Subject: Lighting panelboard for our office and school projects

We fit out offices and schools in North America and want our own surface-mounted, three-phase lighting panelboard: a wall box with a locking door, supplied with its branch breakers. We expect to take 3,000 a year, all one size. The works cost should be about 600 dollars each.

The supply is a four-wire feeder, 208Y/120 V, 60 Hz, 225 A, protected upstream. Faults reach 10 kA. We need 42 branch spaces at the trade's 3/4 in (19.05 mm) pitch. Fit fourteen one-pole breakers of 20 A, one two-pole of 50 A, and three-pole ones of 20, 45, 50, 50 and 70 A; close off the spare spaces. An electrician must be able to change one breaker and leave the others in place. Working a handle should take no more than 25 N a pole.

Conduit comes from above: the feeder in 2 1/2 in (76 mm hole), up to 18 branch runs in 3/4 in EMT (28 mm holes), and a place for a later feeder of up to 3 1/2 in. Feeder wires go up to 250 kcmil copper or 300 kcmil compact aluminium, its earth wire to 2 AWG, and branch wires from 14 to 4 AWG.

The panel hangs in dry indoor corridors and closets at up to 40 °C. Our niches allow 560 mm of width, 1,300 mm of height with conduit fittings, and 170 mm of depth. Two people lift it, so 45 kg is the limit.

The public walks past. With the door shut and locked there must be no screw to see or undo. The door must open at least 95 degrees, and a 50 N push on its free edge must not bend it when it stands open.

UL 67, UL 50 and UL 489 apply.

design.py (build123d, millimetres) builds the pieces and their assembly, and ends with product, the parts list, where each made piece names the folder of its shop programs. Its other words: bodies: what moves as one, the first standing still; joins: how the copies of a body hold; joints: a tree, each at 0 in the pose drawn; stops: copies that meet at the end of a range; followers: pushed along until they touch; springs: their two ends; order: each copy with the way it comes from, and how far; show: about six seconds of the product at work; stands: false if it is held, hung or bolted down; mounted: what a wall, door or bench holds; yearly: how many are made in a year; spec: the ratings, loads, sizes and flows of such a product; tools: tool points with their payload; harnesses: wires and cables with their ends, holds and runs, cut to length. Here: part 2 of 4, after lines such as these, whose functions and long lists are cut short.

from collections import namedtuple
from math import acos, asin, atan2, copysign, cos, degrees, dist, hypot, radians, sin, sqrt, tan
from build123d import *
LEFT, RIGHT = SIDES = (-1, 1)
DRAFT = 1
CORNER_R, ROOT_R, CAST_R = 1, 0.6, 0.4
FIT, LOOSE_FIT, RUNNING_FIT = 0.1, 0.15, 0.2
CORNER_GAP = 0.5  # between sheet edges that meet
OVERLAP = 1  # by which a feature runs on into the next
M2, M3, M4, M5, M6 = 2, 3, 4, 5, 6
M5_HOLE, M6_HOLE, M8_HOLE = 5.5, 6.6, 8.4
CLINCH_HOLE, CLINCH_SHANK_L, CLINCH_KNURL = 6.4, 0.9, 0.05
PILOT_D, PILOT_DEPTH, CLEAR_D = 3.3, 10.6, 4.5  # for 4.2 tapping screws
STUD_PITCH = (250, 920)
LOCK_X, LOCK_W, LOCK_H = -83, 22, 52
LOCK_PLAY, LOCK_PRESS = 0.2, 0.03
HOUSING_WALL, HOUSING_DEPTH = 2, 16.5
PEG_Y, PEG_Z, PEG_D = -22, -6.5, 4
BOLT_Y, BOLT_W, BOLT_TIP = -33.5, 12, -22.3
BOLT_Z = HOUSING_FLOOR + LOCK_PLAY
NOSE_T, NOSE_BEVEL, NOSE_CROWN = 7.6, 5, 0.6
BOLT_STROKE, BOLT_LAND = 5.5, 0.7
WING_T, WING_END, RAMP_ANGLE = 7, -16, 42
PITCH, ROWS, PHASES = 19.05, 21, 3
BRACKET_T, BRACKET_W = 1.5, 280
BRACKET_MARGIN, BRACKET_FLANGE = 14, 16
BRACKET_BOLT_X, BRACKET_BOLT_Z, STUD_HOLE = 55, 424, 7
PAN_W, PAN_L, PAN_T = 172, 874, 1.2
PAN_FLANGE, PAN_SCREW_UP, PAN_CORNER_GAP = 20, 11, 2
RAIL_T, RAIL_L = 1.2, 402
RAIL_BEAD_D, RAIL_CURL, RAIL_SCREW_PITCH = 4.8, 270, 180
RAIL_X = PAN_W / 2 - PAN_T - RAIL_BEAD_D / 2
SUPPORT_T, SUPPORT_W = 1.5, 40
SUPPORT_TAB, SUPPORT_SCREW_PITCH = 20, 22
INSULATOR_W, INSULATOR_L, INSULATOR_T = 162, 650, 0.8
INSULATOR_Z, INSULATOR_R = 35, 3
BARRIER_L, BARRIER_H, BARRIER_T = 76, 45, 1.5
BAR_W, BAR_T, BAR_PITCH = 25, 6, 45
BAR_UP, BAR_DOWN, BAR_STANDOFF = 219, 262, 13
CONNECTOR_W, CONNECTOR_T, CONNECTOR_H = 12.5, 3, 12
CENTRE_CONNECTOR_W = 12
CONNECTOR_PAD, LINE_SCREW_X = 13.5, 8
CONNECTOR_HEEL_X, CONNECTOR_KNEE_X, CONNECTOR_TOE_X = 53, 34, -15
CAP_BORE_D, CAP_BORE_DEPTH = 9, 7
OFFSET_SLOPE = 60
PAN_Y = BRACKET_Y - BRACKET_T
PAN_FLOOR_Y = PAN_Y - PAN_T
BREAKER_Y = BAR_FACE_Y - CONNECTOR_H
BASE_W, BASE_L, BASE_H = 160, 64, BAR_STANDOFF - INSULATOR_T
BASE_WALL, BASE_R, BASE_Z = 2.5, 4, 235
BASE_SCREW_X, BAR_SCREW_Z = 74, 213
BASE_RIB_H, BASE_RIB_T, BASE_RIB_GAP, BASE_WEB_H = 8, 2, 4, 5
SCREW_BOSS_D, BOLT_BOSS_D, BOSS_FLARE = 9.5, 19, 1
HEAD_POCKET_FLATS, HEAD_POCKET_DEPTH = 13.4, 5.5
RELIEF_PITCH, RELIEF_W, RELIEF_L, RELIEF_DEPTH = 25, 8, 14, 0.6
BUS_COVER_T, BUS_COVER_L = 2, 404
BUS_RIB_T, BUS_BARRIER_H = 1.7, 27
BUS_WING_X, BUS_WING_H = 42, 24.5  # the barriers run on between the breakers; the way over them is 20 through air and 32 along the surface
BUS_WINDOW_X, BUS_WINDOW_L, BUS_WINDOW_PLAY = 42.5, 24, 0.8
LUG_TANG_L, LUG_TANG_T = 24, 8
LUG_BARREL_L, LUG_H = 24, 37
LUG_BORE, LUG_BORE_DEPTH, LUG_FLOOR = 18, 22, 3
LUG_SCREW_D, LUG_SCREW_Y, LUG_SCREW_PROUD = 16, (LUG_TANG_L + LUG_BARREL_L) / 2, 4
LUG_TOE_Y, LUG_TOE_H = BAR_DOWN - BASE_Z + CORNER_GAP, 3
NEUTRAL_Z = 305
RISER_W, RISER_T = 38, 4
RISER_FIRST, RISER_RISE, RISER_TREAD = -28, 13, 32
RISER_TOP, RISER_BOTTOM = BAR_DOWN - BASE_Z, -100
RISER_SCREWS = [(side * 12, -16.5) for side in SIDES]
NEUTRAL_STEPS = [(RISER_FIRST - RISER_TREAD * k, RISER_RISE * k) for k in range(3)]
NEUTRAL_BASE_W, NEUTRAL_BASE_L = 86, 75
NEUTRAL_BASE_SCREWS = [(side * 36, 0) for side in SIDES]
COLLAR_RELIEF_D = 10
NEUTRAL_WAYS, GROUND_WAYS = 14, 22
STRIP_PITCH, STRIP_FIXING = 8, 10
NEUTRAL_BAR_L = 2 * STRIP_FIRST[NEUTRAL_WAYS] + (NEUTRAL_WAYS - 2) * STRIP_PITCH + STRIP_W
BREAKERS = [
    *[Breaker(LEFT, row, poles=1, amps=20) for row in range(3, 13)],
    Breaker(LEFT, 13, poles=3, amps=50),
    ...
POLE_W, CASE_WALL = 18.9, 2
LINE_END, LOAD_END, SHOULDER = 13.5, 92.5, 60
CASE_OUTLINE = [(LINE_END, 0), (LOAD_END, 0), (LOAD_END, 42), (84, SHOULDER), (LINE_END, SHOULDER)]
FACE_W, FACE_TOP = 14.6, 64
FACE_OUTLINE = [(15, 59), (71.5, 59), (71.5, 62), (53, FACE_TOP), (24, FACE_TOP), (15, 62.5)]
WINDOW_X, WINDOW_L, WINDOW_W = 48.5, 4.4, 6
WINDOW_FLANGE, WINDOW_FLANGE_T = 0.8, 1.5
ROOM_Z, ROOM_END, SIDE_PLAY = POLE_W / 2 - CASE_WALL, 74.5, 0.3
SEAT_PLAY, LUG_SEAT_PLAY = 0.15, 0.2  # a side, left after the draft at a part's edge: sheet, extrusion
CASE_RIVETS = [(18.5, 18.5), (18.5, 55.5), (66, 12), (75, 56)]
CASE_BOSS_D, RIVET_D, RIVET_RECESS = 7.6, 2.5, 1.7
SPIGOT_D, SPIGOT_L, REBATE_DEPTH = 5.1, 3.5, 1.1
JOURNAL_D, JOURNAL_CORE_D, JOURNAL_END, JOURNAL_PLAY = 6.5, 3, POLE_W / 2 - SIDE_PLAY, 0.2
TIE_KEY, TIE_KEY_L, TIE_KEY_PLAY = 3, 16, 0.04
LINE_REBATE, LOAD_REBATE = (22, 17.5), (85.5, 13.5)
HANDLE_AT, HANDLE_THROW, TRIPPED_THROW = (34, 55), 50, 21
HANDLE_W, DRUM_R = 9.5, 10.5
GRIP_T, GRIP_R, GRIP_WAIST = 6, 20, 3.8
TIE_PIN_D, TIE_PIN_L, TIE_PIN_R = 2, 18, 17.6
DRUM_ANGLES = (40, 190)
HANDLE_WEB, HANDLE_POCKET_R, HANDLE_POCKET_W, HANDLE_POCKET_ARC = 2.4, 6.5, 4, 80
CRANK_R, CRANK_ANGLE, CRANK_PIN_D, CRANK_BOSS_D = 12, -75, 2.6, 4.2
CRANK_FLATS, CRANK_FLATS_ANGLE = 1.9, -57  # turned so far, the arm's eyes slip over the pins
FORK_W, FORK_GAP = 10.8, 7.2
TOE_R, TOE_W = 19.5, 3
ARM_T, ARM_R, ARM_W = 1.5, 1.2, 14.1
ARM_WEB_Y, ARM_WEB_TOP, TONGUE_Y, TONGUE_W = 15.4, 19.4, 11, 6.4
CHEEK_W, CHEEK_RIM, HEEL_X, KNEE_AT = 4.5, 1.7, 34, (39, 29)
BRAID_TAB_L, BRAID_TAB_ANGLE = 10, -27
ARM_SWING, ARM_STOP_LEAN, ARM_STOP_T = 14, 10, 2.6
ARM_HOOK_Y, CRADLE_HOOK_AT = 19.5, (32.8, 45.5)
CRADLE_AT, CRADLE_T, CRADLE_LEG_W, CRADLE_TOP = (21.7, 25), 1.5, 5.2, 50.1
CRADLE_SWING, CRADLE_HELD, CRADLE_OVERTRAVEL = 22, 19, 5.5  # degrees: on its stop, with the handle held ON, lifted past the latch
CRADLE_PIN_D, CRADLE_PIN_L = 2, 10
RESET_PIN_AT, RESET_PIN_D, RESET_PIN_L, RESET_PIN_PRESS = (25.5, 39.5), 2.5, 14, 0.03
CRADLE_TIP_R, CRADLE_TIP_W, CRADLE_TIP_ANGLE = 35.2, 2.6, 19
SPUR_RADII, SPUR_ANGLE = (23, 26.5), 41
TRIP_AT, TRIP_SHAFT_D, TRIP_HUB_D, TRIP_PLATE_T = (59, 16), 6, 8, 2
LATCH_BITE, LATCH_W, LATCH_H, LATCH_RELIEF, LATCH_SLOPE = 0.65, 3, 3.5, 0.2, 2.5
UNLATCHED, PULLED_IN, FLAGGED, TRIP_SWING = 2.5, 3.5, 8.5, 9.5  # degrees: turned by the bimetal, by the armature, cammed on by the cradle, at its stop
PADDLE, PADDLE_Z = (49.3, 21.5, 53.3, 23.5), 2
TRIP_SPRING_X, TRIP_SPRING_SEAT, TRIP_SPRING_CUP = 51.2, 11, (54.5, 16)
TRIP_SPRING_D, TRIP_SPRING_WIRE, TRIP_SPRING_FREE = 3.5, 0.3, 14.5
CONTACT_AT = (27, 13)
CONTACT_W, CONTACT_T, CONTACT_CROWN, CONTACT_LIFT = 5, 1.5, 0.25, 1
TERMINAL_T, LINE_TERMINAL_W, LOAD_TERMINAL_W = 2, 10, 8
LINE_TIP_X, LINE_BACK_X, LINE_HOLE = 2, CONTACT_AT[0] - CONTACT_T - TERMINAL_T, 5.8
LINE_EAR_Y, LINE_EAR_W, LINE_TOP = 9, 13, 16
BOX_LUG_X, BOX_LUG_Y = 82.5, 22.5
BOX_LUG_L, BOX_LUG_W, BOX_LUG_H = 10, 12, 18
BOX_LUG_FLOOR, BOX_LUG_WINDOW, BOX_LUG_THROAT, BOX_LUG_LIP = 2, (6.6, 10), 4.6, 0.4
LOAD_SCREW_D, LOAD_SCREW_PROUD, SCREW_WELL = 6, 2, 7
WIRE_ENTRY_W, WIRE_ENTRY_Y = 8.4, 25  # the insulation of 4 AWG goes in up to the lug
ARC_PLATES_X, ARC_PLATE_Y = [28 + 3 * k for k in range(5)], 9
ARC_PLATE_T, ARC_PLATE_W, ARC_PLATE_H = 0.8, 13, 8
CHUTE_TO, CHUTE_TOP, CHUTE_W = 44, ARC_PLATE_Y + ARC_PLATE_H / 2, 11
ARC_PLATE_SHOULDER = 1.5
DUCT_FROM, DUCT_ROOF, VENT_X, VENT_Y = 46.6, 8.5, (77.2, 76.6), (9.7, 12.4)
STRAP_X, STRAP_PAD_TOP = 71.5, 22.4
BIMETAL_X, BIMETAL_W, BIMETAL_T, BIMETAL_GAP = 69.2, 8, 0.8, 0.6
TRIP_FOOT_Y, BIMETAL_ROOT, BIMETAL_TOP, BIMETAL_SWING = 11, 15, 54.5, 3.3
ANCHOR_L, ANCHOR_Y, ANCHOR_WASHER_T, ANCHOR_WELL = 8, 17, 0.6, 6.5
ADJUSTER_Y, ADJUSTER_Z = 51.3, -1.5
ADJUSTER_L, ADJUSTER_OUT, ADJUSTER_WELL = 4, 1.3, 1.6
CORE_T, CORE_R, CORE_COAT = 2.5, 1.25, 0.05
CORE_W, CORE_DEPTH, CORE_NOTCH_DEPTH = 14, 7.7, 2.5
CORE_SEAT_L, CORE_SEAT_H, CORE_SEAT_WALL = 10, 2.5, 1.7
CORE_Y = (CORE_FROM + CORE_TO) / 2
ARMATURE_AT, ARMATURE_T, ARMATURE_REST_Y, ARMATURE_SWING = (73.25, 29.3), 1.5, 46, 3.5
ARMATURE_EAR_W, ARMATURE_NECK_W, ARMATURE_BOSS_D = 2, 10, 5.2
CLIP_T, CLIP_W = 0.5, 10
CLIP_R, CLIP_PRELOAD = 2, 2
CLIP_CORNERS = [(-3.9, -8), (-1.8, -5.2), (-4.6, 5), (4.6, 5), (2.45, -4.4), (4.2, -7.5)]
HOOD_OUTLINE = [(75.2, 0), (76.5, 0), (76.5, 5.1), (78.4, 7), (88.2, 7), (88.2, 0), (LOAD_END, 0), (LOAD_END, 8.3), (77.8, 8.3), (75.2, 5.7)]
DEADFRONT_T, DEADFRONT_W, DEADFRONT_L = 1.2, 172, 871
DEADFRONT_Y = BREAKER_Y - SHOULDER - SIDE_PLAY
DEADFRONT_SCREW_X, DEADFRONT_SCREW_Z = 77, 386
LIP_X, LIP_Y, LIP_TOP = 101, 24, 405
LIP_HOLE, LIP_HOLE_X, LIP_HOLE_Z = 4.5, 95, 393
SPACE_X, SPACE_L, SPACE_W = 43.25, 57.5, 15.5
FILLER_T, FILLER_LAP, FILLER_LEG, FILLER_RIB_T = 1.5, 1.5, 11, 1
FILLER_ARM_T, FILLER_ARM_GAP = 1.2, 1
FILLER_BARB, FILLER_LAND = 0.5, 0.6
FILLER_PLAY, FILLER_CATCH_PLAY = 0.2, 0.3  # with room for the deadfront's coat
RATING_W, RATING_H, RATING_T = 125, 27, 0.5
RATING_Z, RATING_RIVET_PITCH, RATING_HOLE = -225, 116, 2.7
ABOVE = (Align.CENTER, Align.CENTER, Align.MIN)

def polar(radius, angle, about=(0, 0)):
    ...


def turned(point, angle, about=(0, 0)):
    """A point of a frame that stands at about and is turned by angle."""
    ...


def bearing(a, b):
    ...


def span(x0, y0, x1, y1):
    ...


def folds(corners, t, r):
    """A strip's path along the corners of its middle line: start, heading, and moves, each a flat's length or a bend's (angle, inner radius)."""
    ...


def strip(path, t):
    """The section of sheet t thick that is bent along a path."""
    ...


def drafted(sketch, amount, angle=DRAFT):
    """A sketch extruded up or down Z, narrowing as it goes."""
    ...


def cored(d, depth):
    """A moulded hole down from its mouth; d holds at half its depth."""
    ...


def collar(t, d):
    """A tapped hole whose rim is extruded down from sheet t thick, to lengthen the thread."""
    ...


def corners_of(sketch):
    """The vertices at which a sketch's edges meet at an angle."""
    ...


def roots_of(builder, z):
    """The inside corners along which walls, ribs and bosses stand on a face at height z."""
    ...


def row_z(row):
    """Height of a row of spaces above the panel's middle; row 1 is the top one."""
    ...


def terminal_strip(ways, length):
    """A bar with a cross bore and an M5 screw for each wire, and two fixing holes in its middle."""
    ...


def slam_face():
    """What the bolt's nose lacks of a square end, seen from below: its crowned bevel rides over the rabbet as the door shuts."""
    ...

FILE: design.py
def make_latch_bolt():
    """It slides between the housing's floor and the door, with its spring inside; the peg rides on the ramp of its wing."""
    half, seat, tail = BOLT_W / 2, -LOCK_W / 2, LOCK_W / 2 - BOLT_STROKE + BOLT_Z * tan(radians(DRAFT))
    ramp = (BOLT_Z - PEG_Z) * tan(radians(RAMP_ANGLE)) + PEG_D / 2 * (1 / cos(radians(RAMP_ANGLE)) + tan(radians(2 * DRAFT)))
    with BuildPart() as bolt:
        with BuildSketch(mode=Mode.PRIVATE) as wing:
            Polygon(span(ramp + BOLT_LAND, 0, tail, WING_END - BOLT_Y), align=None)
            fillet(wing.vertices(), CORNER_R)
        add(drafted(wing.sketch, WING_T))
        split(bisect_by=Plane((ramp, 0, 0), z_dir=(1, 0, -tan(radians(RAMP_ANGLE)))))
        for start, height in ((BOLT_TIP, NOSE_T), (seat - HOUSING_WALL, -BOLT_Z - 2 * LOCK_PLAY)):
            with BuildSketch(mode=Mode.PRIVATE) as body:
                Polygon(span(start, -half, tail, half), align=None)
                fillet(body.vertices(), CORNER_R)
            add(drafted(body.sketch, height))
        with BuildSketch(Plane.XY.offset(HOUSING_WALL), mode=Mode.PRIVATE) as pockets:
            for start, end in ((BOLT_TIP + NOSE_BEVEL, seat - HOUSING_WALL - LOCK_PLAY), (seat, LOCK_W)):
                Polygon(span(start, HOUSING_WALL - half, end, half - HOUSING_WALL), align=None)
            fillet(pockets.vertices(), ROOT_R)
        add(drafted(pockets.sketch, -BOLT_Z, -2 * DRAFT), mode=Mode.SUBTRACT)
        fillet(roots_of(bolt, HOUSING_WALL), CAST_R)
        extrude(slam_face(), half, both=True, mode=Mode.SUBTRACT)
    return bolt.part


# ---- Interior
def pan_path():
    x, y = (PAN_W - PAN_T) / 2, -PAN_T / 2
    return folds([(-x, -PAN_FLANGE), (-x, y), (x, y), (x, -PAN_FLANGE)], PAN_T, PAN_T)


BASE_SCREWS = [(side * BASE_SCREW_X, end * BASE_Z) for end in SIDES for side in SIDES] + [(x, NEUTRAL_Z + z) for x, z in NEUTRAL_BASE_SCREWS]
RAIL_SCREWS_Z = [RAIL_SCREW_PITCH * k for k in (-1, 0, 1)]
SUPPORT_SCREWS_Z = [end * DEADFRONT_SCREW_Z + k * SUPPORT_SCREW_PITCH / 2 for end in SIDES for k in SIDES]


def make_pan():
    """Bases and deadfront supports are screwed into collars, whose three and a half threads also bond the deadfront."""
    with BuildPart() as pan:
        extrude(strip(pan_path(), PAN_T), PAN_L / 2, both=True)
        with BuildSketch(Plane.XZ), GridLocations(2 * BRACKET_BOLT_X, 2 * BRACKET_BOLT_Z, 2, 2):
            Circle(M6_HOLE / 2)
        extrude(amount=PAN_T, mode=Mode.SUBTRACT)
        with BuildSketch(Plane.YZ), Locations(*[(-PAN_SCREW_UP, z) for z in RAIL_SCREWS_Z]):
            Circle(CLEAR_D / 2)
        extrude(amount=PAN_W, both=True, mode=Mode.SUBTRACT)
        with Locations(Plane.XZ.offset(PAN_T)), Locations(*BASE_SCREWS):
            collar(PAN_T, M4)
        with Locations(*[Pos(side * PAN_W / 2, -PAN_SCREW_UP, z) * Rot(Y=90 * side) for side in SIDES for z in SUPPORT_SCREWS_Z]):
            collar(PAN_T, M4)
    return pan.part


def pan_bracket_path():
    z, top = BRACKET_T / 2, STUD_PITCH[1] / 2 - BRACKET_BOLT_Z + BRACKET_MARGIN
    return folds([(-BRACKET_MARGIN, z), (top, z), (top, BRACKET_FLANGE)], BRACKET_T, BRACKET_T)


def make_pan_bracket():
    """An angle across two of the box's studs."""
    with BuildPart() as bracket:
        with BuildSketch(Plane.YZ):
            add(strip(pan_bracket_path(), BRACKET_T))
        extrude(amount=BRACKET_W / 2, both=True)
        with BuildSketch():
            with GridLocations(2 * BRACKET_BOLT_X, 0, 2, 1):
                Circle(M6_HOLE / 2)
            with Locations((0, STUD_PITCH[1] / 2 - BRACKET_BOLT_Z)), GridLocations(STUD_PITCH[0], 0, 2, 1):
                Circle(STUD_HOLE / 2)
        extrude(amount=BRACKET_T, mode=Mode.SUBTRACT)
    return bracket.part


def rail_path():
    web = PAN_FLOOR_Y - PAN_CORNER_GAP - BREAKER_Y - RAIL_BEAD_D / 2
    return ((RAIL_BEAD_D - RAIL_T) / 2, web), -90, [web, (-RAIL_CURL, RAIL_BEAD_D / 2 - RAIL_T)]


def make_breaker_rail():
    """Its curled edge is the bead that the breakers clip on."""
    with BuildPart() as rail:
        extrude(strip(rail_path(), RAIL_T), RAIL_L / 2, both=True)
        with Locations(Plane.YZ.offset(RAIL_BEAD_D / 2)), Locations(*[(PAN_Y - PAN_SCREW_UP - BREAKER_Y - RAIL_BEAD_D / 2, z) for z in RAIL_SCREWS_Z]):
            collar(RAIL_T, M4)
    return rail.part


def support_path():
    x, y = (PAN_W + SUPPORT_T) / 2 - DEADFRONT_SCREW_X, SUPPORT_T / 2
    return folds([(x, PAN_Y - DEADFRONT_Y - PAN_CORNER_GAP), (x, y), (x + SUPPORT_T / 2 - SUPPORT_TAB, y)], SUPPORT_T, SUPPORT_T)


def make_deadfront_support():
    with BuildPart() as support:
        extrude(strip(support_path(), SUPPORT_T), SUPPORT_W / 2, both=True)
        with Locations(Plane.XZ):
            Hole(CLINCH_HOLE / 2)
        with BuildSketch(Plane.YZ), Locations((PAN_Y - PAN_SCREW_UP - DEADFRONT_Y, 0)), GridLocations(0, SUPPORT_SCREW_PITCH, 1, 2):
            Circle(CLEAR_D / 2)
        extrude(amount=SUPPORT_TAB, mode=Mode.SUBTRACT)
    return support.part


def deadfront_path():
    x, floor, lip = (DEADFRONT_W - DEADFRONT_T) / 2, -DEADFRONT_T / 2, LIP_Y + DEADFRONT_T / 2 - DEADFRONT_Y
    return folds([(-LIP_X, lip), (-x, lip), (-x, floor), (x, floor), (x, lip), (LIP_X, lip)], DEADFRONT_T, DEADFRONT_T)


BROKEN_BARS = [(side * SPACE_X, row_z(row + k) + PITCH / 2) for side, row, poles, _ in BREAKERS for k in range(1, poles)]


def make_deadfront():
    """The shield over the live parts: an opening for each space, and lips that close the gap to the door frame.
    The bars between the poles of one breaker are taken out, so that it lifts off over the tied handles"""
    with BuildPart() as shield:
        extrude(strip(deadfront_path(), DEADFRONT_T), DEADFRONT_L / 2, both=True)
        with BuildSketch(Plane.YZ), Locations((LIP_Y - DEADFRONT_Y, LIP_TOP)):
            Rectangle(6 * DEADFRONT_T, DEADFRONT_L / 2 - LIP_TOP, align=(Align.CENTER, Align.MIN))
        extrude(amount=LIP_X, both=True, mode=Mode.SUBTRACT)
        with BuildSketch(Plane.XZ):
            with GridLocations(2 * SPACE_X, PITCH, 2, ROWS):
                Rectangle(SPACE_L, SPACE_W)
            with Locations(*BROKEN_BARS):
                Rectangle(SPACE_L, SPACE_W)
            with GridLocations(2 * DEADFRONT_SCREW_X, 2 * DEADFRONT_SCREW_Z, 2, 2):
                Circle(M5_HOLE / 2)
            with Locations((0, RATING_Z)), GridLocations(RATING_RIVET_PITCH, 0, 2, 1):
                Circle(RATING_HOLE / 2)
        extrude(amount=DEADFRONT_T, mode=Mode.SUBTRACT)
        with Locations(Plane.XZ), Locations((0, LIP_HOLE_Z)), GridLocations(2 * LIP_HOLE_X, 0, 2, 1):
            Hole(LIP_HOLE / 2)
    return shield.part


def make_rating_plate():
    with BuildPart() as plate:
        with BuildSketch():
            RectangleRounded(RATING_W, RATING_H, CORNER_R)
            with GridLocations(RATING_RIVET_PITCH, 0, 2, 1):
                Circle(RATING_HOLE / 2, mode=Mode.SUBTRACT)
        extrude(amount=RATING_T)
    return plate.part


def make_filler():
    """Closes an empty space. Its ribbed face laps the deadfront all round; from each leg's tip a springy arm comes back and catches behind the sheet."""
    lip, barb, catch = SPACE_L / 2 - FILLER_PLAY, SPACE_L / 2 + FILLER_BARB, DEADFRONT_T + FILLER_CATCH_PLAY
    arm, crotch = lip - FILLER_ARM_T, FILLER_LEG - FILLER_T
    leg = arm - FILLER_ARM_GAP - FILLER_BARB - FILLER_ARM_T
    with BuildPart() as filler:
        with BuildSketch(mode=Mode.PRIVATE) as face:
            Rectangle(SPACE_L + 2 * FILLER_LAP, FILLER_T, align=(Align.CENTER, Align.MAX))
        add(drafted(face.sketch, SPACE_W / 2 + FILLER_LAP, DRAFT / 2))
        with BuildSketch(mode=Mode.PRIVATE) as legs:
            Polygon((leg - FILLER_T, -OVERLAP), (leg, -OVERLAP), (leg, crotch), (leg + FILLER_ARM_GAP, crotch), (arm, FILLER_LEG / 2 - FILLER_ARM_T),
                    (arm, FILLER_ARM_GAP), (lip, FILLER_ARM_GAP), (lip, catch), (barb, catch), (barb, catch + FILLER_LAND),
                    (leg + 2 * FILLER_ARM_GAP, FILLER_LEG), (leg - FILLER_T, FILLER_LEG), align=None)
            mirror(about=Plane.YZ)
        add(drafted(legs.sketch, SPACE_W / 2 - FILLER_PLAY, DRAFT / 2))
        with BuildSketch():
            Polygon(span(OVERLAP - leg, -OVERLAP, leg - OVERLAP, FILLER_LEG / 2), align=None)
        extrude(amount=FILLER_RIB_T / 2)
        mirror(about=Plane.XY)
    return filler.part


def make_insulating_sheet():
    with BuildPart() as sheet:
        with BuildSketch():
            RectangleRounded(INSULATOR_W, INSULATOR_L, INSULATOR_R)
            with Locations(*[(x, z - INSULATOR_Z) for x, z in BASE_SCREWS]):
                Circle(CLEAR_D / 2, mode=Mode.SUBTRACT)
        extrude(amount=INSULATOR_T)
    return sheet.part


def tray_room(width, length):
    with BuildPart() as room:
        with BuildSketch():
            RectangleRounded(width - 2 * BASE_WALL, length - 2 * BASE_WALL, BASE_R - BASE_WALL)
        extrude(amount=BASE_H - BASE_WALL, taper=DRAFT)
    return room.part


def base_boss(d, height):
    """A boss that hangs from the tray's floor, flared at its root."""
    root, r = BASE_H - BASE_WALL, d / 2 + height * tan(radians(DRAFT))
    with BuildPart() as boss:
        with BuildSketch(Plane.XZ):
            Polygon((0, root - height), (d / 2, root - height), (r, root - BOSS_FLARE), (r + BOSS_FLARE + FIT, root + FIT), (0, root + FIT), align=None)
        revolve()
    return boss.part


def insulating_base(width, length, fixings, screws, bolts):
    """A ribbed tray, hollow toward the pan, with bosses: bored for its fixings, blind for the bars' screws, and with a hexagon for each lug bolt's head."""
    with BuildPart() as base:
        with BuildSketch():
            RectangleRounded(width, length, BASE_R)
        extrude(amount=BASE_H, taper=DRAFT)
        add(tray_room(width, length), mode=Mode.SUBTRACT)
        with BuildSketch(Plane.XY.offset(BASE_H - BASE_WALL), mode=Mode.PRIVATE) as ribs:
            with Locations(*[(x, 0) for x, _ in bolts]):
                Rectangle(BASE_RIB_T, length - BASE_WALL)
            with Locations((0, bolts[0][1])):
                Rectangle(width - BASE_WALL, BASE_RIB_T)
        add(drafted(ribs.sketch, -BASE_WEB_H))
        fillet(roots_of(base, BASE_H - BASE_WALL), ROOT_R)
        with Locations(*fixings, *screws):
            add(base_boss(SCREW_BOSS_D, BASE_H - BASE_WALL))
        with Locations(*bolts):
            add(base_boss(BOLT_BOSS_D, HEAD_POCKET_DEPTH))
        with Locations(*[Pos(at) * Rot(X=180) for at in fixings]):
            cored(CLEAR_D, BASE_H)
        with Locations(*[(x, y, BASE_H) for x, y in screws]):
            cored(PILOT_D, PILOT_DEPTH)
        with BuildSketch(Plane.XY.offset(BASE_H), mode=Mode.PRIVATE) as pockets, Locations(*bolts):
            RegularPolygon(HEAD_POCKET_FLATS / 2, 6, major_radius=False)
        add(drafted(pockets.sketch, -HEAD_POCKET_DEPTH), mode=Mode.SUBTRACT)
    return base.part


def creepage_reliefs(length):
    """Shallow steps under the bars' facing edges, at both ends of an insulator so long: the way round its ribs' ends is then 33."""
    with BuildPart() as reliefs:
        with GridLocations(BAR_PITCH, length, 2, 2), GridLocations(RELIEF_PITCH, 0, 2, 1):
            Box(RELIEF_W, 2 * RELIEF_L, 2 * RELIEF_DEPTH)
    return reliefs.part


def make_end_base():
    """Carries the three bars. Its ribs lengthen the creepage, and the two grooved ones hold the barriers."""
    bars = [BAR_PITCH * k for k in (-1, 0, 1)]
    ribs = {BAR_PITCH: BARRIER_T + 2 * BASE_RIB_T, 2 * (BAR_PITCH + BASE_RIB_GAP) + BAR_W: BASE_RIB_T}
    with BuildPart() as base:
        add(insulating_base(BASE_W, BASE_L, [(side * BASE_SCREW_X, 0) for side in SIDES], [(x, BAR_SCREW_Z - BASE_Z) for x in bars], [(x, 0) for x in bars]))
        with BuildSketch(Plane.XY.offset(BASE_H)):
            for apart, width in ribs.items():
                with GridLocations(apart, 0, 2, 1):
                    RectangleRounded(width, BASE_L - BASE_WALL, ROOT_R)
        extrude(amount=BASE_RIB_H, taper=DRAFT / 2)
        fillet(roots_of(base, BASE_H), ROOT_R)
        with BuildSketch(Plane.XY.offset(BASE_H), mode=Mode.PRIVATE) as grooves, GridLocations(BAR_PITCH, 0, 2, 1):
            Rectangle(BARRIER_T, BASE_L)
        add(drafted(grooves.sketch, BASE_RIB_H, -DRAFT / 2), mode=Mode.SUBTRACT)
        add(Pos(Z=BASE_H) * creepage_reliefs(BASE_L), mode=Mode.SUBTRACT)
    return base.part


def make_neutral_base():
    """Carries the neutral riser, whose steps reach out over the upper end base."""
    with BuildPart() as base:
        add(insulating_base(NEUTRAL_BASE_W, NEUTRAL_BASE_L, NEUTRAL_BASE_SCREWS, RISER_SCREWS, [(0, 0)]))
        with Locations((0, NEUTRAL_STEPS[0][0], BASE_H)), GridLocations(2 * STRIP_FIXING, 0, 2, 1):  # room for the riser's collars
            cored(COLLAR_RELIEF_D, BASE_WALL)
    return base.part


def make_lug_barrier():
    with BuildPart() as barrier:
        with BuildSketch():
            RectangleRounded(BARRIER_H, BARRIER_L, INSULATOR_R)
        extrude(amount=BARRIER_T / 2, both=True)
    return barrier.part


def make_phase_bar():
    """150 mm2 of copper, tapped M5 at every row."""
    with BuildPart() as bar:
        with BuildSketch():
            Polygon(span(-BAR_W / 2, -BAR_DOWN, BAR_W / 2, BAR_UP), align=None)
        extrude(amount=BAR_T)
        with GridLocations(0, PITCH, 1, ROWS):
            Hole(M5 / 2)
        with GridLocations(0, 2 * BAR_SCREW_Z, 1, 2):
            Hole(CLEAR_D / 2)
        with Locations((0, -BASE_Z)):
            Hole(M8_HOLE / 2)
    return bar.part


def make_bus_cover():
    """One moulding over all the rows, so that no seam leads down to a bar. Each connector has a window, and a barrier on both sides; ribs stand between the bars behind."""
    t, skirt = BUS_COVER_T, BAR_PITCH + BAR_W / 2 + ROOT_R + BUS_COVER_T / 2
    width, repeats = 2 * (skirt + t), GridLocations(0, PHASES * PITCH, 1, ROWS // PHASES).local_locations
    with BuildPart() as cover:
        with BuildSketch():
            Rectangle(width, BUS_COVER_L)
        extrude(amount=t)
        with BuildSketch(mode=Mode.PRIVATE) as ribs, Locations(*[(side * x, 0) for side in SIDES for x in (BAR_PITCH / 2, skirt)]):
            Rectangle(t, BUS_COVER_L)
        add(drafted(ribs.sketch, RUNNING_FIT - BAR_T - BASE_H, DRAFT / 2))
        fillet(roots_of(cover, 0), ROOT_R)
        with BuildSketch(Plane.XY.offset(t)), GridLocations(0, PITCH, 1, ROWS + 1):
            Rectangle(width, BUS_RIB_T)
        extrude(amount=BUS_BARRIER_H - t, taper=DRAFT / 2)
        fillet(cover.edges().filter_by_position(Axis.Z, t - FIT, t + FIT).filter_by(Axis.X).sort_by(Axis.Y)[1:-1], ROOT_R)
        for x, top in ((LINE_END - RUNNING_FIT, BUS_WING_H), (BUS_WING_X, CONNECTOR_H - RUNNING_FIT)):
            with BuildSketch(Plane.XY.offset(top), mode=Mode.PRIVATE) as steps, GridLocations(2 * x + skirt, 0, 2, 1):
                Rectangle(skirt, BUS_COVER_L)
            add(drafted(steps.sketch, BUS_BARRIER_H, -DRAFT), mode=Mode.SUBTRACT)
        with BuildSketch(Plane.XY.offset(t)), Locations(repeats), GridLocations(0, 2 * PITCH, 1, 2):  # saddles that prop the outer connectors and keep them from turning
            Rectangle(t, PITCH)
        extrude(amount=CONNECTOR_H - RUNNING_FIT - t, taper=DRAFT / 2)
        with BuildSketch(Plane.XY.offset(CONNECTOR_H - CONNECTOR_T), mode=Mode.PRIVATE) as seats, Locations(repeats), GridLocations(0, 2 * PITCH, 1, 2):
            Rectangle(2 * t, CONNECTOR_W + BUS_WINDOW_PLAY)
        add(drafted(seats.sketch, CONNECTOR_T, -DRAFT), mode=Mode.SUBTRACT)
        with BuildSketch(), Locations(repeats):
            RectangleRounded(2 * (CONNECTOR_PAD + ROOT_R), CENTRE_CONNECTOR_W + BUS_WINDOW_PLAY, ROOT_R)
            with Locations(*[(side * BUS_WINDOW_X, -side * PITCH) for side in SIDES]):
                RectangleRounded(BUS_WINDOW_L, CONNECTOR_W + BUS_WINDOW_PLAY, ROOT_R)
        extrude(amount=t, mode=Mode.SUBTRACT)
        add(creepage_reliefs(BUS_COVER_L), mode=Mode.SUBTRACT)
    return cover.part


def outer_connector_path():
    low, high = CONNECTOR_T / 2, CONNECTOR_H - CONNECTOR_T / 2
    run = (high - low) / tan(radians(OFFSET_SLOPE))
    return folds([(CONNECTOR_HEEL_X, low), (CONNECTOR_KNEE_X, low), (CONNECTOR_KNEE_X - run, high), (CONNECTOR_TOE_X, high)], CONNECTOR_T, CONNECTOR_T)


def make_outer_connector():
    """Brings phase A or C over the middle bar to a row's two line screws."""
    with BuildPart() as connector:
        with BuildSketch(Plane.XZ):
            add(strip(outer_connector_path(), CONNECTOR_T))
        extrude(amount=CONNECTOR_W / 2, both=True)
        with Locations((BAR_PITCH, 0)):
            Hole(M5_HOLE / 2)
        with Locations((0, 0, CONNECTOR_H)), GridLocations(2 * LINE_SCREW_X, 0, 2, 1):
            collar(CONNECTOR_T, M5)
    return connector.part


def make_centre_connector():
    """Raises phase B to a row's two line screws."""
    with BuildPart() as connector:
        Box(2 * CONNECTOR_PAD, CENTRE_CONNECTOR_W, CONNECTOR_H, align=ABOVE)
        with Locations((0, 0, CONNECTOR_H)):
            CounterBoreHole(M5_HOLE / 2, CAP_BORE_D / 2, CAP_BORE_DEPTH)
        with GridLocations(2 * LINE_SCREW_X, 0, 2, 1):
            Hole(M5 / 2)
    return connector.part


def make_main_lug():
    """A set-screw lug for copper or aluminium cable; its tang is a lug M8, and its toe hooks over the bar's end so that it cannot turn."""
    heel, end = LUG_TANG_L / 2, LUG_TANG_L / 2 + LUG_BARREL_L
    with BuildPart() as lug:
        with BuildSketch(Plane.YZ) as section:
            Polygon((-heel, 0), (LUG_TOE_Y, 0), (LUG_TOE_Y, -LUG_TOE_H), (end, -LUG_TOE_H), (end, LUG_H), (heel, LUG_H), (heel, LUG_TANG_T), (-heel, LUG_TANG_T), align=None)
            fillet(section.vertices().sort_by_distance((LUG_TOE_Y, 0, 0))[0], CORNER_GAP)
            fillet(corners_of(section), CORNER_R)
        extrude(amount=BAR_W / 2, both=True)
        with BuildSketch(Plane.XZ.offset(-end)), Locations((0, LUG_FLOOR + LUG_BORE / 2)):
            Circle(LUG_BORE / 2)
        extrude(amount=LUG_BORE_DEPTH, mode=Mode.SUBTRACT)
        with Locations((0, LUG_SCREW_Y, LUG_H)):
            Hole(LUG_SCREW_D / 2, LUG_H - LUG_FLOOR - LUG_BORE / 2)
        Hole(M8_HOLE / 2)
    return lug.part


def neutral_riser_path():
    run, corners = RISER_RISE / tan(radians(OFFSET_SLOPE)), []
    for y, z in NEUTRAL_STEPS[:-1]:
        corners += [(y - (RISER_TREAD - run) / 2, z + RISER_T / 2), (y - (RISER_TREAD + run) / 2, z + RISER_RISE + RISER_T / 2)]
    return folds([(RISER_TOP, RISER_T / 2), *corners, (RISER_BOTTOM, corners[-1][1])], RISER_T, RISER_T)


def make_neutral_riser():
    """152 mm2 of copper in three steps, so that wires reach each neutral bar over the one before."""
    with BuildPart() as riser:
        with BuildSketch(Plane.YZ):
            add(strip(neutral_riser_path(), RISER_T))
        extrude(amount=RISER_W / 2, both=True)
        with Locations(*[(side * STRIP_FIXING, y, z + RISER_T) for y, z in NEUTRAL_STEPS for side in SIDES]):
            collar(RISER_T, M5)
        with Locations(*RISER_SCREWS):
            Hole(CLEAR_D / 2)
        Hole(M8_HOLE / 2)
    return riser.part


def make_neutral_bar():
    return terminal_strip(NEUTRAL_WAYS, NEUTRAL_BAR_L)


# ---- Breaker pole. The contact arm hangs from the handle's crank, and the main spring pulls it up toward the cradle, whose tip stands on the trip lever's latch.
# The handle carries the arm's pivot across the spring's line, and the arm snaps open at 23 degrees of throw and shut at 16; as long as the contacts touch, the spring
# drives the handle toward ON. There it presses the contacts with 6 N and holds the handle on its stop with 13 N. Bimetal or armature turns the lever: the cradle falls,
# and its pin strikes the arm's horns and forces the contacts apart, even with the handle held. The cradle also cams the lever on, which shows its flag and trips the
# neighbouring poles through the tie keys. The arm rocks on its knee and brings the handle to the middle; pushed past OFF, the handle's toes take the pin and
# lift the cradle back on the latch. Latch, pin and pivots are greased.
CRANK_AT = polar(CRANK_R, CRANK_ANGLE, HANDLE_AT)
TIE_PIN_AT = polar(TIE_PIN_R, 90 + HANDLE_THROW / 2)
ARM_X = CONTACT_AT[0] + CONTACT_T
ARM_HOOK_AT = (ARM_X + ARM_T / 2, ARM_HOOK_Y)
HEEL_AT = (HEEL_X, ARM_WEB_Y + CHEEK_W / 2)
BRAID_TAB_AT = polar(BRAID_TAB_L, BRAID_TAB_ANGLE, CRANK_AT)
MAIN_SPRING_L = dist(ARM_HOOK_AT, CRADLE_HOOK_AT)
LATCH_AT = polar(CRADLE_TIP_R, CRADLE_TIP_ANGLE, CRADLE_AT)
LATCH_LEAN = bearing(TRIP_AT, LATCH_AT) - 90 - LATCH_SLOPE
ANCHOR_X = STRAP_X + ANCHOR_L - ANCHOR_WASHER_T
ADJUSTER_X = BIMETAL_X - ADJUSTER_OUT + ADJUSTER_L
CORE_PLACE = Pos(turned((-ARMATURE_T / 2 - CORE_COAT, CORE_Y - ARMATURE_AT[1]), ARMATURE_SWING, ARMATURE_AT)) * Rot(Z=ARMATURE_SWING)


def seen_from(origin, at, angle=0):
    """A point in the frame that stands at origin and is turned by angle."""
    return polar(dist(origin, at), bearing(origin, at) - angle)


def swung(at, angle, about):
    return turned(seen_from(about, at), angle, about)


OPEN_KNEE_AT = swung(KNEE_AT, ARM_SWING, CRANK_AT)
TOE_OFFSET = seen_from(HANDLE_AT, swung(RESET_PIN_AT, CRADLE_OVERTRAVEL, CRADLE_AT), CRANK_ANGLE - HANDLE_THROW)[1]


def arm_open(throw):
    """How far the arm has turned on the handle when its knee or its heel lies on the stop."""
    crank = swung(CRANK_AT, -throw, HANDLE_AT)
    reach = seen_from(crank, OPEN_KNEE_AT, ARM_STOP_LEAN)[0]
    return throw + ARM_STOP_LEAN - max(degrees(acos(reach / dist(CRANK_AT, at))) + bearing(CRANK_AT, at) for at in (KNEE_AT, HEEL_AT))


def throw_at(fall):
    """The handle's throw at which its toes meet the pin of a cradle that has fallen so far."""
    pin = swung(RESET_PIN_AT, -fall, CRADLE_AT)
    return CRANK_ANGLE - bearing(HANDLE_AT, pin) + degrees(asin(TOE_OFFSET / dist(HANDLE_AT, pin)))


def line_terminal_path():
    x, y = LINE_BACK_X + TERMINAL_T / 2, TERMINAL_T / 2
    return folds([(LINE_TIP_X, y), (x, y), (x, LINE_TOP)], TERMINAL_T, TERMINAL_T)


def load_terminal_path():
    x, y = STRAP_X + TERMINAL_T / 2, BOX_LUG_Y + BOX_LUG_FLOOR + TERMINAL_T / 2
    return folds([(BOX_LUG_X + BOX_LUG_L / 2, y), (x, y), (x, TRIP_FOOT_Y)], TERMINAL_T, TERMINAL_T)

def partition():
    """The wall between the arc and the trip unit, from the duct's mouth round to the trip spring's cup. It stops the arm, the cradle and the trip lever."""
    slope = tan(radians(DRAFT))
    knee = polar(CHEEK_W / 2 + ARM_W / 2 * slope, ARM_STOP_LEAN, OPEN_KNEE_AT)
    lean, fall = tan(radians(ARM_STOP_LEAN)), SPUR_ANGLE - CRADLE_SWING
    crest = seen_from(CRADLE_AT, knee, ARM_STOP_LEAN)[0] / cos(radians(ARM_STOP_LEAN - fall))
    x, y = swung((PADDLE[0], PADDLE[3]), TRIP_SWING, TRIP_AT)
    back = x - ROOM_Z * slope
    return [(DUCT_FROM, DUCT_ROOF), (DUCT_FROM, knee[1] + (knee[0] - DUCT_FROM) / lean), polar(crest, fall, CRADLE_AT), polar(crest + ARM_STOP_T, fall, CRADLE_AT),
            (back, y), (back, TRIP_SPRING_CUP[1])]


def pole_room():
    """The mechanism's room and the duct that leads the arc's gas under it to the load end, less the rivets' bosses, the load terminal's pad and the armature's rest."""
    left, top, post, outside = LINE_END + CASE_WALL, SHOULDER - CASE_WALL, LINE_BACK_X + TERMINAL_T, LOAD_END + OVERLAP
    roof, floor = LINE_TOP + CASE_WALL, DUCT_ROOF + CASE_WALL
    pad = STRAP_X + TERMINAL_T + LOAD_TERMINAL_W / 2 * tan(radians(DRAFT))
    duct = [(CHUTE_TO, CASE_WALL), (VENT_X[0] - VENT_Y[0] + CASE_WALL, CASE_WALL), (VENT_X[0], VENT_Y[0]), (outside, VENT_Y[0]),
            (outside, VENT_Y[1]), (VENT_X[1], VENT_Y[1]), (VENT_X[1] - VENT_Y[1] + DUCT_ROOF, DUCT_ROOF)]
    with BuildSketch(mode=Mode.PRIVATE) as room:
        Polygon((left, roof), (post, roof), (post, CHUTE_TOP), (CHUTE_TO, CHUTE_TOP), *duct, *partition(),
                TRIP_SPRING_CUP, (TRIP_SPRING_CUP[0], floor), (ROOM_END, floor), (ROOM_END, top), (left, top), align=None)
        with Locations(*CASE_RIVETS):
            Circle(CASE_BOSS_D / 2, mode=Mode.SUBTRACT)
        for corners in ((LINE_END, CASE_RIVETS[1][1], CASE_RIVETS[1][0], SHOULDER),
                        (pad, floor, ROOM_END, STRAP_PAD_TOP),
                        (ARMATURE_AT[0] + ARMATURE_T / 2 + CORE_W / 2 * tan(radians(DRAFT)), ARMATURE_REST_Y, ROOM_END, top)):
            Polygon(span(*corners), align=None, mode=Mode.SUBTRACT)
    return room.sketch


def seat_play(width, play=SEAT_PLAY):
    """The room at the parting beside a part so wide."""
    return play + width / 2 * tan(radians(DRAFT))


def pole_seats():
    """The seats and passages that straddle the parting, each with its outline and its width."""
    line, load, lug = seat_play(LINE_EAR_W), seat_play(LOAD_TERMINAL_W), seat_play(BOX_LUG_W, LUG_SEAT_PLAY)
    post, lug_floor = LINE_BACK_X + TERMINAL_T + line, BOX_LUG_Y + BOX_LUG_FLOOR
    inside, outside, back = ROOM_END - OVERLAP, LOAD_END + OVERLAP, LINE_BACK_X - line
    bore, well = M3 / 2 + RUNNING_FIT, ANCHOR_WELL / 2
    knee = [(back, y) for y in (LINE_EAR_Y + OVERLAP, 1.75 * TERMINAL_T)] + [(back - 1.25 * TERMINAL_T, OVERLAP)]
    throw = [turned((side * GRIP_T / 2, y), -side * HANDLE_THROW / 2, HANDLE_AT) for side, y in ((1, 0), (1, GRIP_R), (-1, GRIP_R), (-1, 0))]

    def column(x, width, bottom, top):
        return span(x - width / 2, bottom, x + width / 2, top)

    return {
        "line tab": (span(LINE_END - OVERLAP, -OVERLAP, post, TERMINAL_T + line), LINE_TERMINAL_W + RUNNING_FIT),
        "line post": ([(post, OVERLAP), (post, LINE_EAR_Y + OVERLAP), *knee], LINE_TERMINAL_W + RUNNING_FIT),
        "line ears": (span(back, LINE_EAR_Y - line, post, LINE_TOP + line), LINE_EAR_W + RUNNING_FIT),
        "coring": (span(LINE_END + CASE_WALL, 2 * TERMINAL_T + line, back - CASE_WALL, CASE_RIVETS[0][1] - CASE_BOSS_D / 2 - CORNER_GAP), ARC_PLATE_W),
        "arc chamber": (span(post - OVERLAP, CASE_WALL, CHUTE_TO + OVERLAP, LINE_TOP + line), CHUTE_W),
        "load terminal": (span(inside, lug_floor - SIDE_PLAY - FIT, BOX_LUG_X, lug_floor + TERMINAL_T + load), LOAD_TERMINAL_W + RUNNING_FIT),
        "box lug": (column(BOX_LUG_X, BOX_LUG_L + 2 * lug, BOX_LUG_Y - lug, BOX_LUG_Y + BOX_LUG_H + lug), BOX_LUG_W + 2 * LUG_SEAT_PLAY),
        "wire entry": (span(BOX_LUG_X, WIRE_ENTRY_Y, outside, lug_floor + BOX_LUG_WINDOW[1]), WIRE_ENTRY_W),
        "screw well": (column(BOX_LUG_X, SCREW_WELL, lug_floor, SHOULDER + OVERLAP), SCREW_WELL),
        "anchor screw": (span(inside, ANCHOR_Y - bore, outside, ANCHOR_Y + bore), M3 + RUNNING_FIT),
        "its head": (span(ANCHOR_X - FIT / 4, ANCHOR_Y - well, outside, ANCHOR_Y + well), ANCHOR_WELL),
        "trip spring": (column(TRIP_SPRING_X, TRIP_SPRING_D + 2 * RUNNING_FIT, TRIP_SPRING_SEAT, PADDLE[1]), TRIP_SPRING_D + RUNNING_FIT),
        "grip": (throw, HANDLE_W + SIDE_PLAY),
        "window": (column(WINDOW_X, WINDOW_L + 2 * FIT, SHOULDER - CASE_WALL - OVERLAP, FACE_TOP + OVERLAP), WINDOW_W),
        "window flange": (column(WINDOW_X, WINDOW_L + 2 * (WINDOW_FLANGE + FIT), SHOULDER - FIT, SHOULDER + WINDOW_FLANGE_T + FIT), WINDOW_W),
    }


def core_seat():
    """A pad on the wall, with a rib behind the magnet core and a peg for the notch in its leg."""
    with BuildPart() as seat:
        with BuildSketch(Plane.XY.offset(ROOM_Z), mode=Mode.PRIVATE) as pad:
            Polygon(span(-CORE_DEPTH - CORE_SEAT_WALL, -CORE_SEAT_L / 2, -LOOSE_FIT, CORE_SEAT_L / 2), align=None)
        add(drafted(pad.sketch, -CORE_SEAT_H))
        with BuildSketch(Plane.XY.offset(CORE_W / 2 + LOOSE_FIT), mode=Mode.PRIVATE) as leg:
            Polygon(span(-CORE_DEPTH - LOOSE_FIT, -CORE_SEAT_L, 0, CORE_SEAT_L), align=None)
            Rectangle(2 * (CORE_NOTCH_DEPTH - FIT), CORE_T - 2 * LOOSE_FIT, mode=Mode.SUBTRACT)
        add(drafted(leg.sketch, -CORE_SEAT_H, -DRAFT), mode=Mode.SUBTRACT)
    return seat.part


def pole_shell():
    """Half a pole's housing, from the parting toward +Z, with what both halves share."""
    with BuildPart() as shell:
        for outline, width in ((CASE_OUTLINE, POLE_W), (FACE_OUTLINE, FACE_W)):
            with BuildSketch():
                Polygon(outline, align=None)
            extrude(amount=width / 2, taper=DRAFT)
        add(drafted(pole_room(), ROOM_Z), mode=Mode.SUBTRACT)
        for outline, width in pole_seats().values():
            with BuildSketch(mode=Mode.PRIVATE) as pocket:
                Polygon(outline, align=None)
            add(drafted(pocket.sketch, width / 2 + FIT), mode=Mode.SUBTRACT)
        with BuildSketch(Plane.XY.offset(POLE_W / 2), mode=Mode.PRIVATE) as rebate:  # takes the bus cover's barrier, and lengthens the creepage at both ends
            Polygon(span(0, -OVERLAP, BUS_WING_X + SIDE_PLAY, BUS_WING_H - CONNECTOR_H + SIDE_PLAY), align=None)
            Polygon(span(0, -OVERLAP, *LINE_REBATE), align=None)
            Polygon(span(*LOAD_REBATE, LOAD_END + OVERLAP, SHOULDER), align=None)
        add(drafted(rebate.sketch, -REBATE_DEPTH), mode=Mode.SUBTRACT)
        for at, d, face, bore, floor in ((CRADLE_AT, CRADLE_LEG_W, CRADLE_T / 2, CRADLE_PIN_D, CRADLE_PIN_L / 2),
                                         (ARMATURE_AT, ARMATURE_BOSS_D, ARMATURE_NECK_W / 2, hypot(ARMATURE_EAR_W, ARMATURE_T) + FIT, CORE_W / 2)):
            with BuildSketch(Plane.XY.offset(ROOM_Z), mode=Mode.PRIVATE) as boss, Locations(at):
                Circle(d / 2)
            add(drafted(boss.sketch, face + LOOSE_FIT - ROOM_Z))
            with Locations(Pos(*at, face + LOOSE_FIT) * Rot(X=180)):
                cored(bore + FIT / 2, floor - face + FIT)
        with BuildSketch(), Locations(HANDLE_AT):
            Circle(DRUM_R + SIDE_PLAY)
        extrude(amount=(HANDLE_W + SIDE_PLAY) / 2 + FIT, taper=DRAFT, mode=Mode.SUBTRACT)
        with BuildSketch(mode=Mode.PRIVATE) as clip_slot, Locations((RAIL_X, 0)):
            slot_w = CLIP_T + 2 * SIDE_PLAY
            add(strip(folds(CLIP_CORNERS[1:-1], slot_w, CLIP_R - SIDE_PLAY), slot_w))
        add(drafted(clip_slot.sketch, CLIP_W / 2 + FIT, 2 * DRAFT), mode=Mode.SUBTRACT)
        with BuildSketch(), Locations(*[(x, ARC_PLATE_Y - ARC_PLATE_SHOULDER / 2) for x in ARC_PLATES_X]):
            Rectangle(ARC_PLATE_T + 2 * seat_play(ARC_PLATE_W), ARC_PLATE_H - ARC_PLATE_SHOULDER + 2 * seat_play(ARC_PLATE_W))
        extrude(amount=ARC_PLATE_W / 2 + RUNNING_FIT, taper=DRAFT, mode=Mode.SUBTRACT)
        add(CORE_PLACE * core_seat())
        for at, d in ((HANDLE_AT, JOURNAL_D), (TRIP_AT, TRIP_SHAFT_D)):
            with Locations(at):
                Hole((d + JOURNAL_PLAY) / 2)
        rivet_r = (RIVET_D + FIT) / 2
        with Locations(*[(x, y, POLE_W / 2) for x, y in CASE_RIVETS]):
            CounterBoreHole(rivet_r, RIVET_D, RIVET_RECESS)
        with Locations(*CASE_RIVETS):
            Cone(rivet_r + FIT, rivet_r, ROOM_Z - RIVET_D, align=ABOVE, mode=Mode.SUBTRACT)
    return shell.part


def make_pole_case():
    with BuildPart() as case:
        mirror(pole_shell(), Plane.XY)
        with Locations(*CASE_RIVETS):
            cored(SPIGOT_D + RUNNING_FIT, SPIGOT_L + RUNNING_FIT)
        with BuildSketch(mode=Mode.PRIVATE) as groove:
            Polygon(HOOD_OUTLINE, align=None)
            offset(amount=SEAT_PLAY, kind=Kind.INTERSECTION)
        add(drafted(groove.sketch, -CLIP_W / 2 - SIDE_PLAY), mode=Mode.SUBTRACT)
        with BuildSketch(mode=Mode.PRIVATE) as well:  # for the calibrating screw's key
            Polygon(span(ROOM_END - OVERLAP, ADJUSTER_Y - ADJUSTER_WELL / 2, LOAD_END, ADJUSTER_Y + ADJUSTER_WELL / 2), align=None)
        add(drafted(well.sketch, ADJUSTER_Z - ADJUSTER_WELL / 2), mode=Mode.SUBTRACT)
    return case.part


def make_pole_cover():
    """Its spigots enter the case and sleeve the rivets across the seam. A tongue hoods the earthed rail clip, which is then over 12.7 from live metal and from the duct above it."""
    with BuildPart() as cover:
        add(pole_shell())
        with BuildSketch(mode=Mode.PRIVATE) as spigots, Locations(*CASE_RIVETS):
            Circle(SPIGOT_D / 2)
            Circle((RIVET_D + FIT) / 2 + FIT, mode=Mode.SUBTRACT)
        add(drafted(spigots.sketch, -SPIGOT_L))
        with BuildSketch(mode=Mode.PRIVATE) as tongue:
            Polygon(HOOD_OUTLINE, align=None)
        add(drafted(tongue.sketch, -CLIP_W / 2))
    return cover.part


def journals(d, root, keyed=False):
    """A moulded shaft through both halves of the case. It narrows both ways from the parting at z = root, and is cored from each end; if keyed, by a square socket for a dry tie key."""
    slope, floor = tan(radians(DRAFT / 2)), (POLE_W - TIE_KEY_L - SIDE_PLAY) / 2
    with BuildSketch(Plane.XY.offset(root)) as shaft:
        Circle(d / 2 + abs(root) * slope)
    for side in SIDES:
        add(drafted(shaft.sketch, side * JOURNAL_END - root, DRAFT / 2))
    for side in SIDES:
        with BuildSketch(Plane.XY.offset(side * floor)) as socket:
            if keyed:
                Rectangle(TIE_KEY + TIE_KEY_PLAY, TIE_KEY + TIE_KEY_PLAY)
            else:
                Circle(JOURNAL_CORE_D / 2)
        add(drafted(socket.sketch, side * (JOURNAL_END - floor), -DRAFT / 2), mode=Mode.SUBTRACT)


def handle_fork():
    """The gap between the handle's legs, through which the cradle and the main spring pass."""
    half, depth = FORK_GAP / 2, 3 * TOE_R
    flare = half + depth * tan(radians(DRAFT / 2))
    with BuildPart() as gap:
        with BuildSketch(Plane.YZ.offset(CASE_WALL - DRUM_R)):
            Polygon((-depth, -flare), (0, -half), (0, half), (-depth, flare), align=None)
        extrude(amount=2 * DRUM_R)
    return gap.part


def make_handle():
    """The grip is hollowed for the finger on both sides. Its hole takes the spring pins that tie a breaker's handles without play, and the drum is cored to a web"""
    hub, flank = JOURNAL_D / 2, TOE_OFFSET + RESET_PIN_D / 2
    with BuildSketch() as grip:
        RectangleRounded(GRIP_T, GRIP_R, CORNER_R, align=(Align.CENTER, Align.MIN))
        for side in SIDES:
            with BuildLine():
                root, tip = (side * GRIP_T / 2, DRUM_R + CORNER_R), (side * GRIP_T / 2, GRIP_R - CORNER_R)
                SagittaArc(root, tip, side * (GRIP_T - GRIP_WAIST) / 2)
                Line(tip, root)
            make_face(mode=Mode.SUBTRACT)
    with BuildSketch() as leg:
        boss, root = CRANK_BOSS_D / 2, hub - RUNNING_FIT
        Polygon((FIT, -root), (CRANK_R + boss, -boss), (CRANK_R + boss, flank), (TOE_R, flank), (TOE_R, flank + TOE_W), (CRANK_R, flank + TOE_W), (FIT, root), align=None)
        fillet(leg.vertices().filter_by_position(Axis.X, CRANK_R, TOE_R), ROOT_R)
    with BuildPart() as handle:
        add(drafted(Rot(Z=CRANK_ANGLE) * leg.sketch, FORK_W / 2))
        add(handle_fork(), mode=Mode.SUBTRACT)
        with BuildSketch(Plane.XY.offset(FORK_W / 2)), Locations(polar(CRANK_R, CRANK_ANGLE)):
            Circle(CRANK_PIN_D / 2)
            Rectangle(CRANK_BOSS_D, CRANK_FLATS, rotation=CRANK_FLATS_ANGLE, mode=Mode.INTERSECT)
        extrude(amount=(ARM_W - FORK_W) / 2)
        with BuildSketch(mode=Mode.PRIVATE) as outline:
            with BuildLine():
                rim = CenterArc((0, 0), DRUM_R, DRUM_ANGLES[0], DRUM_ANGLES[1] - DRUM_ANGLES[0])
                Polyline(rim @ 1, (0, 0), rim @ 0)
            make_face()
            add(grip.sketch.moved(Rot(Z=HANDLE_THROW / 2)))
        add(drafted(outline.sketch, HANDLE_W / 2))
        with BuildSketch(Plane.XY.offset(HANDLE_W / 2), mode=Mode.PRIVATE) as pocket:
            with BuildLine(mode=Mode.PRIVATE):
                middle = CenterArc((0, 0), HANDLE_POCKET_R, (sum(DRUM_ANGLES) - HANDLE_POCKET_ARC) / 2, HANDLE_POCKET_ARC)
            SlotArc(middle, HANDLE_POCKET_W)
        add(drafted(pocket.sketch, (HANDLE_WEB - HANDLE_W) / 2, 2 * DRAFT), mode=Mode.SUBTRACT)
        with Locations(TIE_PIN_AT):
            Hole(TIE_PIN_D / 2)
        mirror(about=Plane.XY)
        journals(JOURNAL_D, 0)
        chamfer([edge for side in SIDES for edge in roots_of(handle, side * HANDLE_WEB / 2)], ROOT_R)
    return handle.part


def contact_arm_path():
    x, z, end = ARM_X + ARM_T / 2, (ARM_W - ARM_T) / 2, BRAID_TAB_AT[0]
    return folds([(end, -z), (x, -z), (x, z), (end, z)], ARM_T, ARM_R)
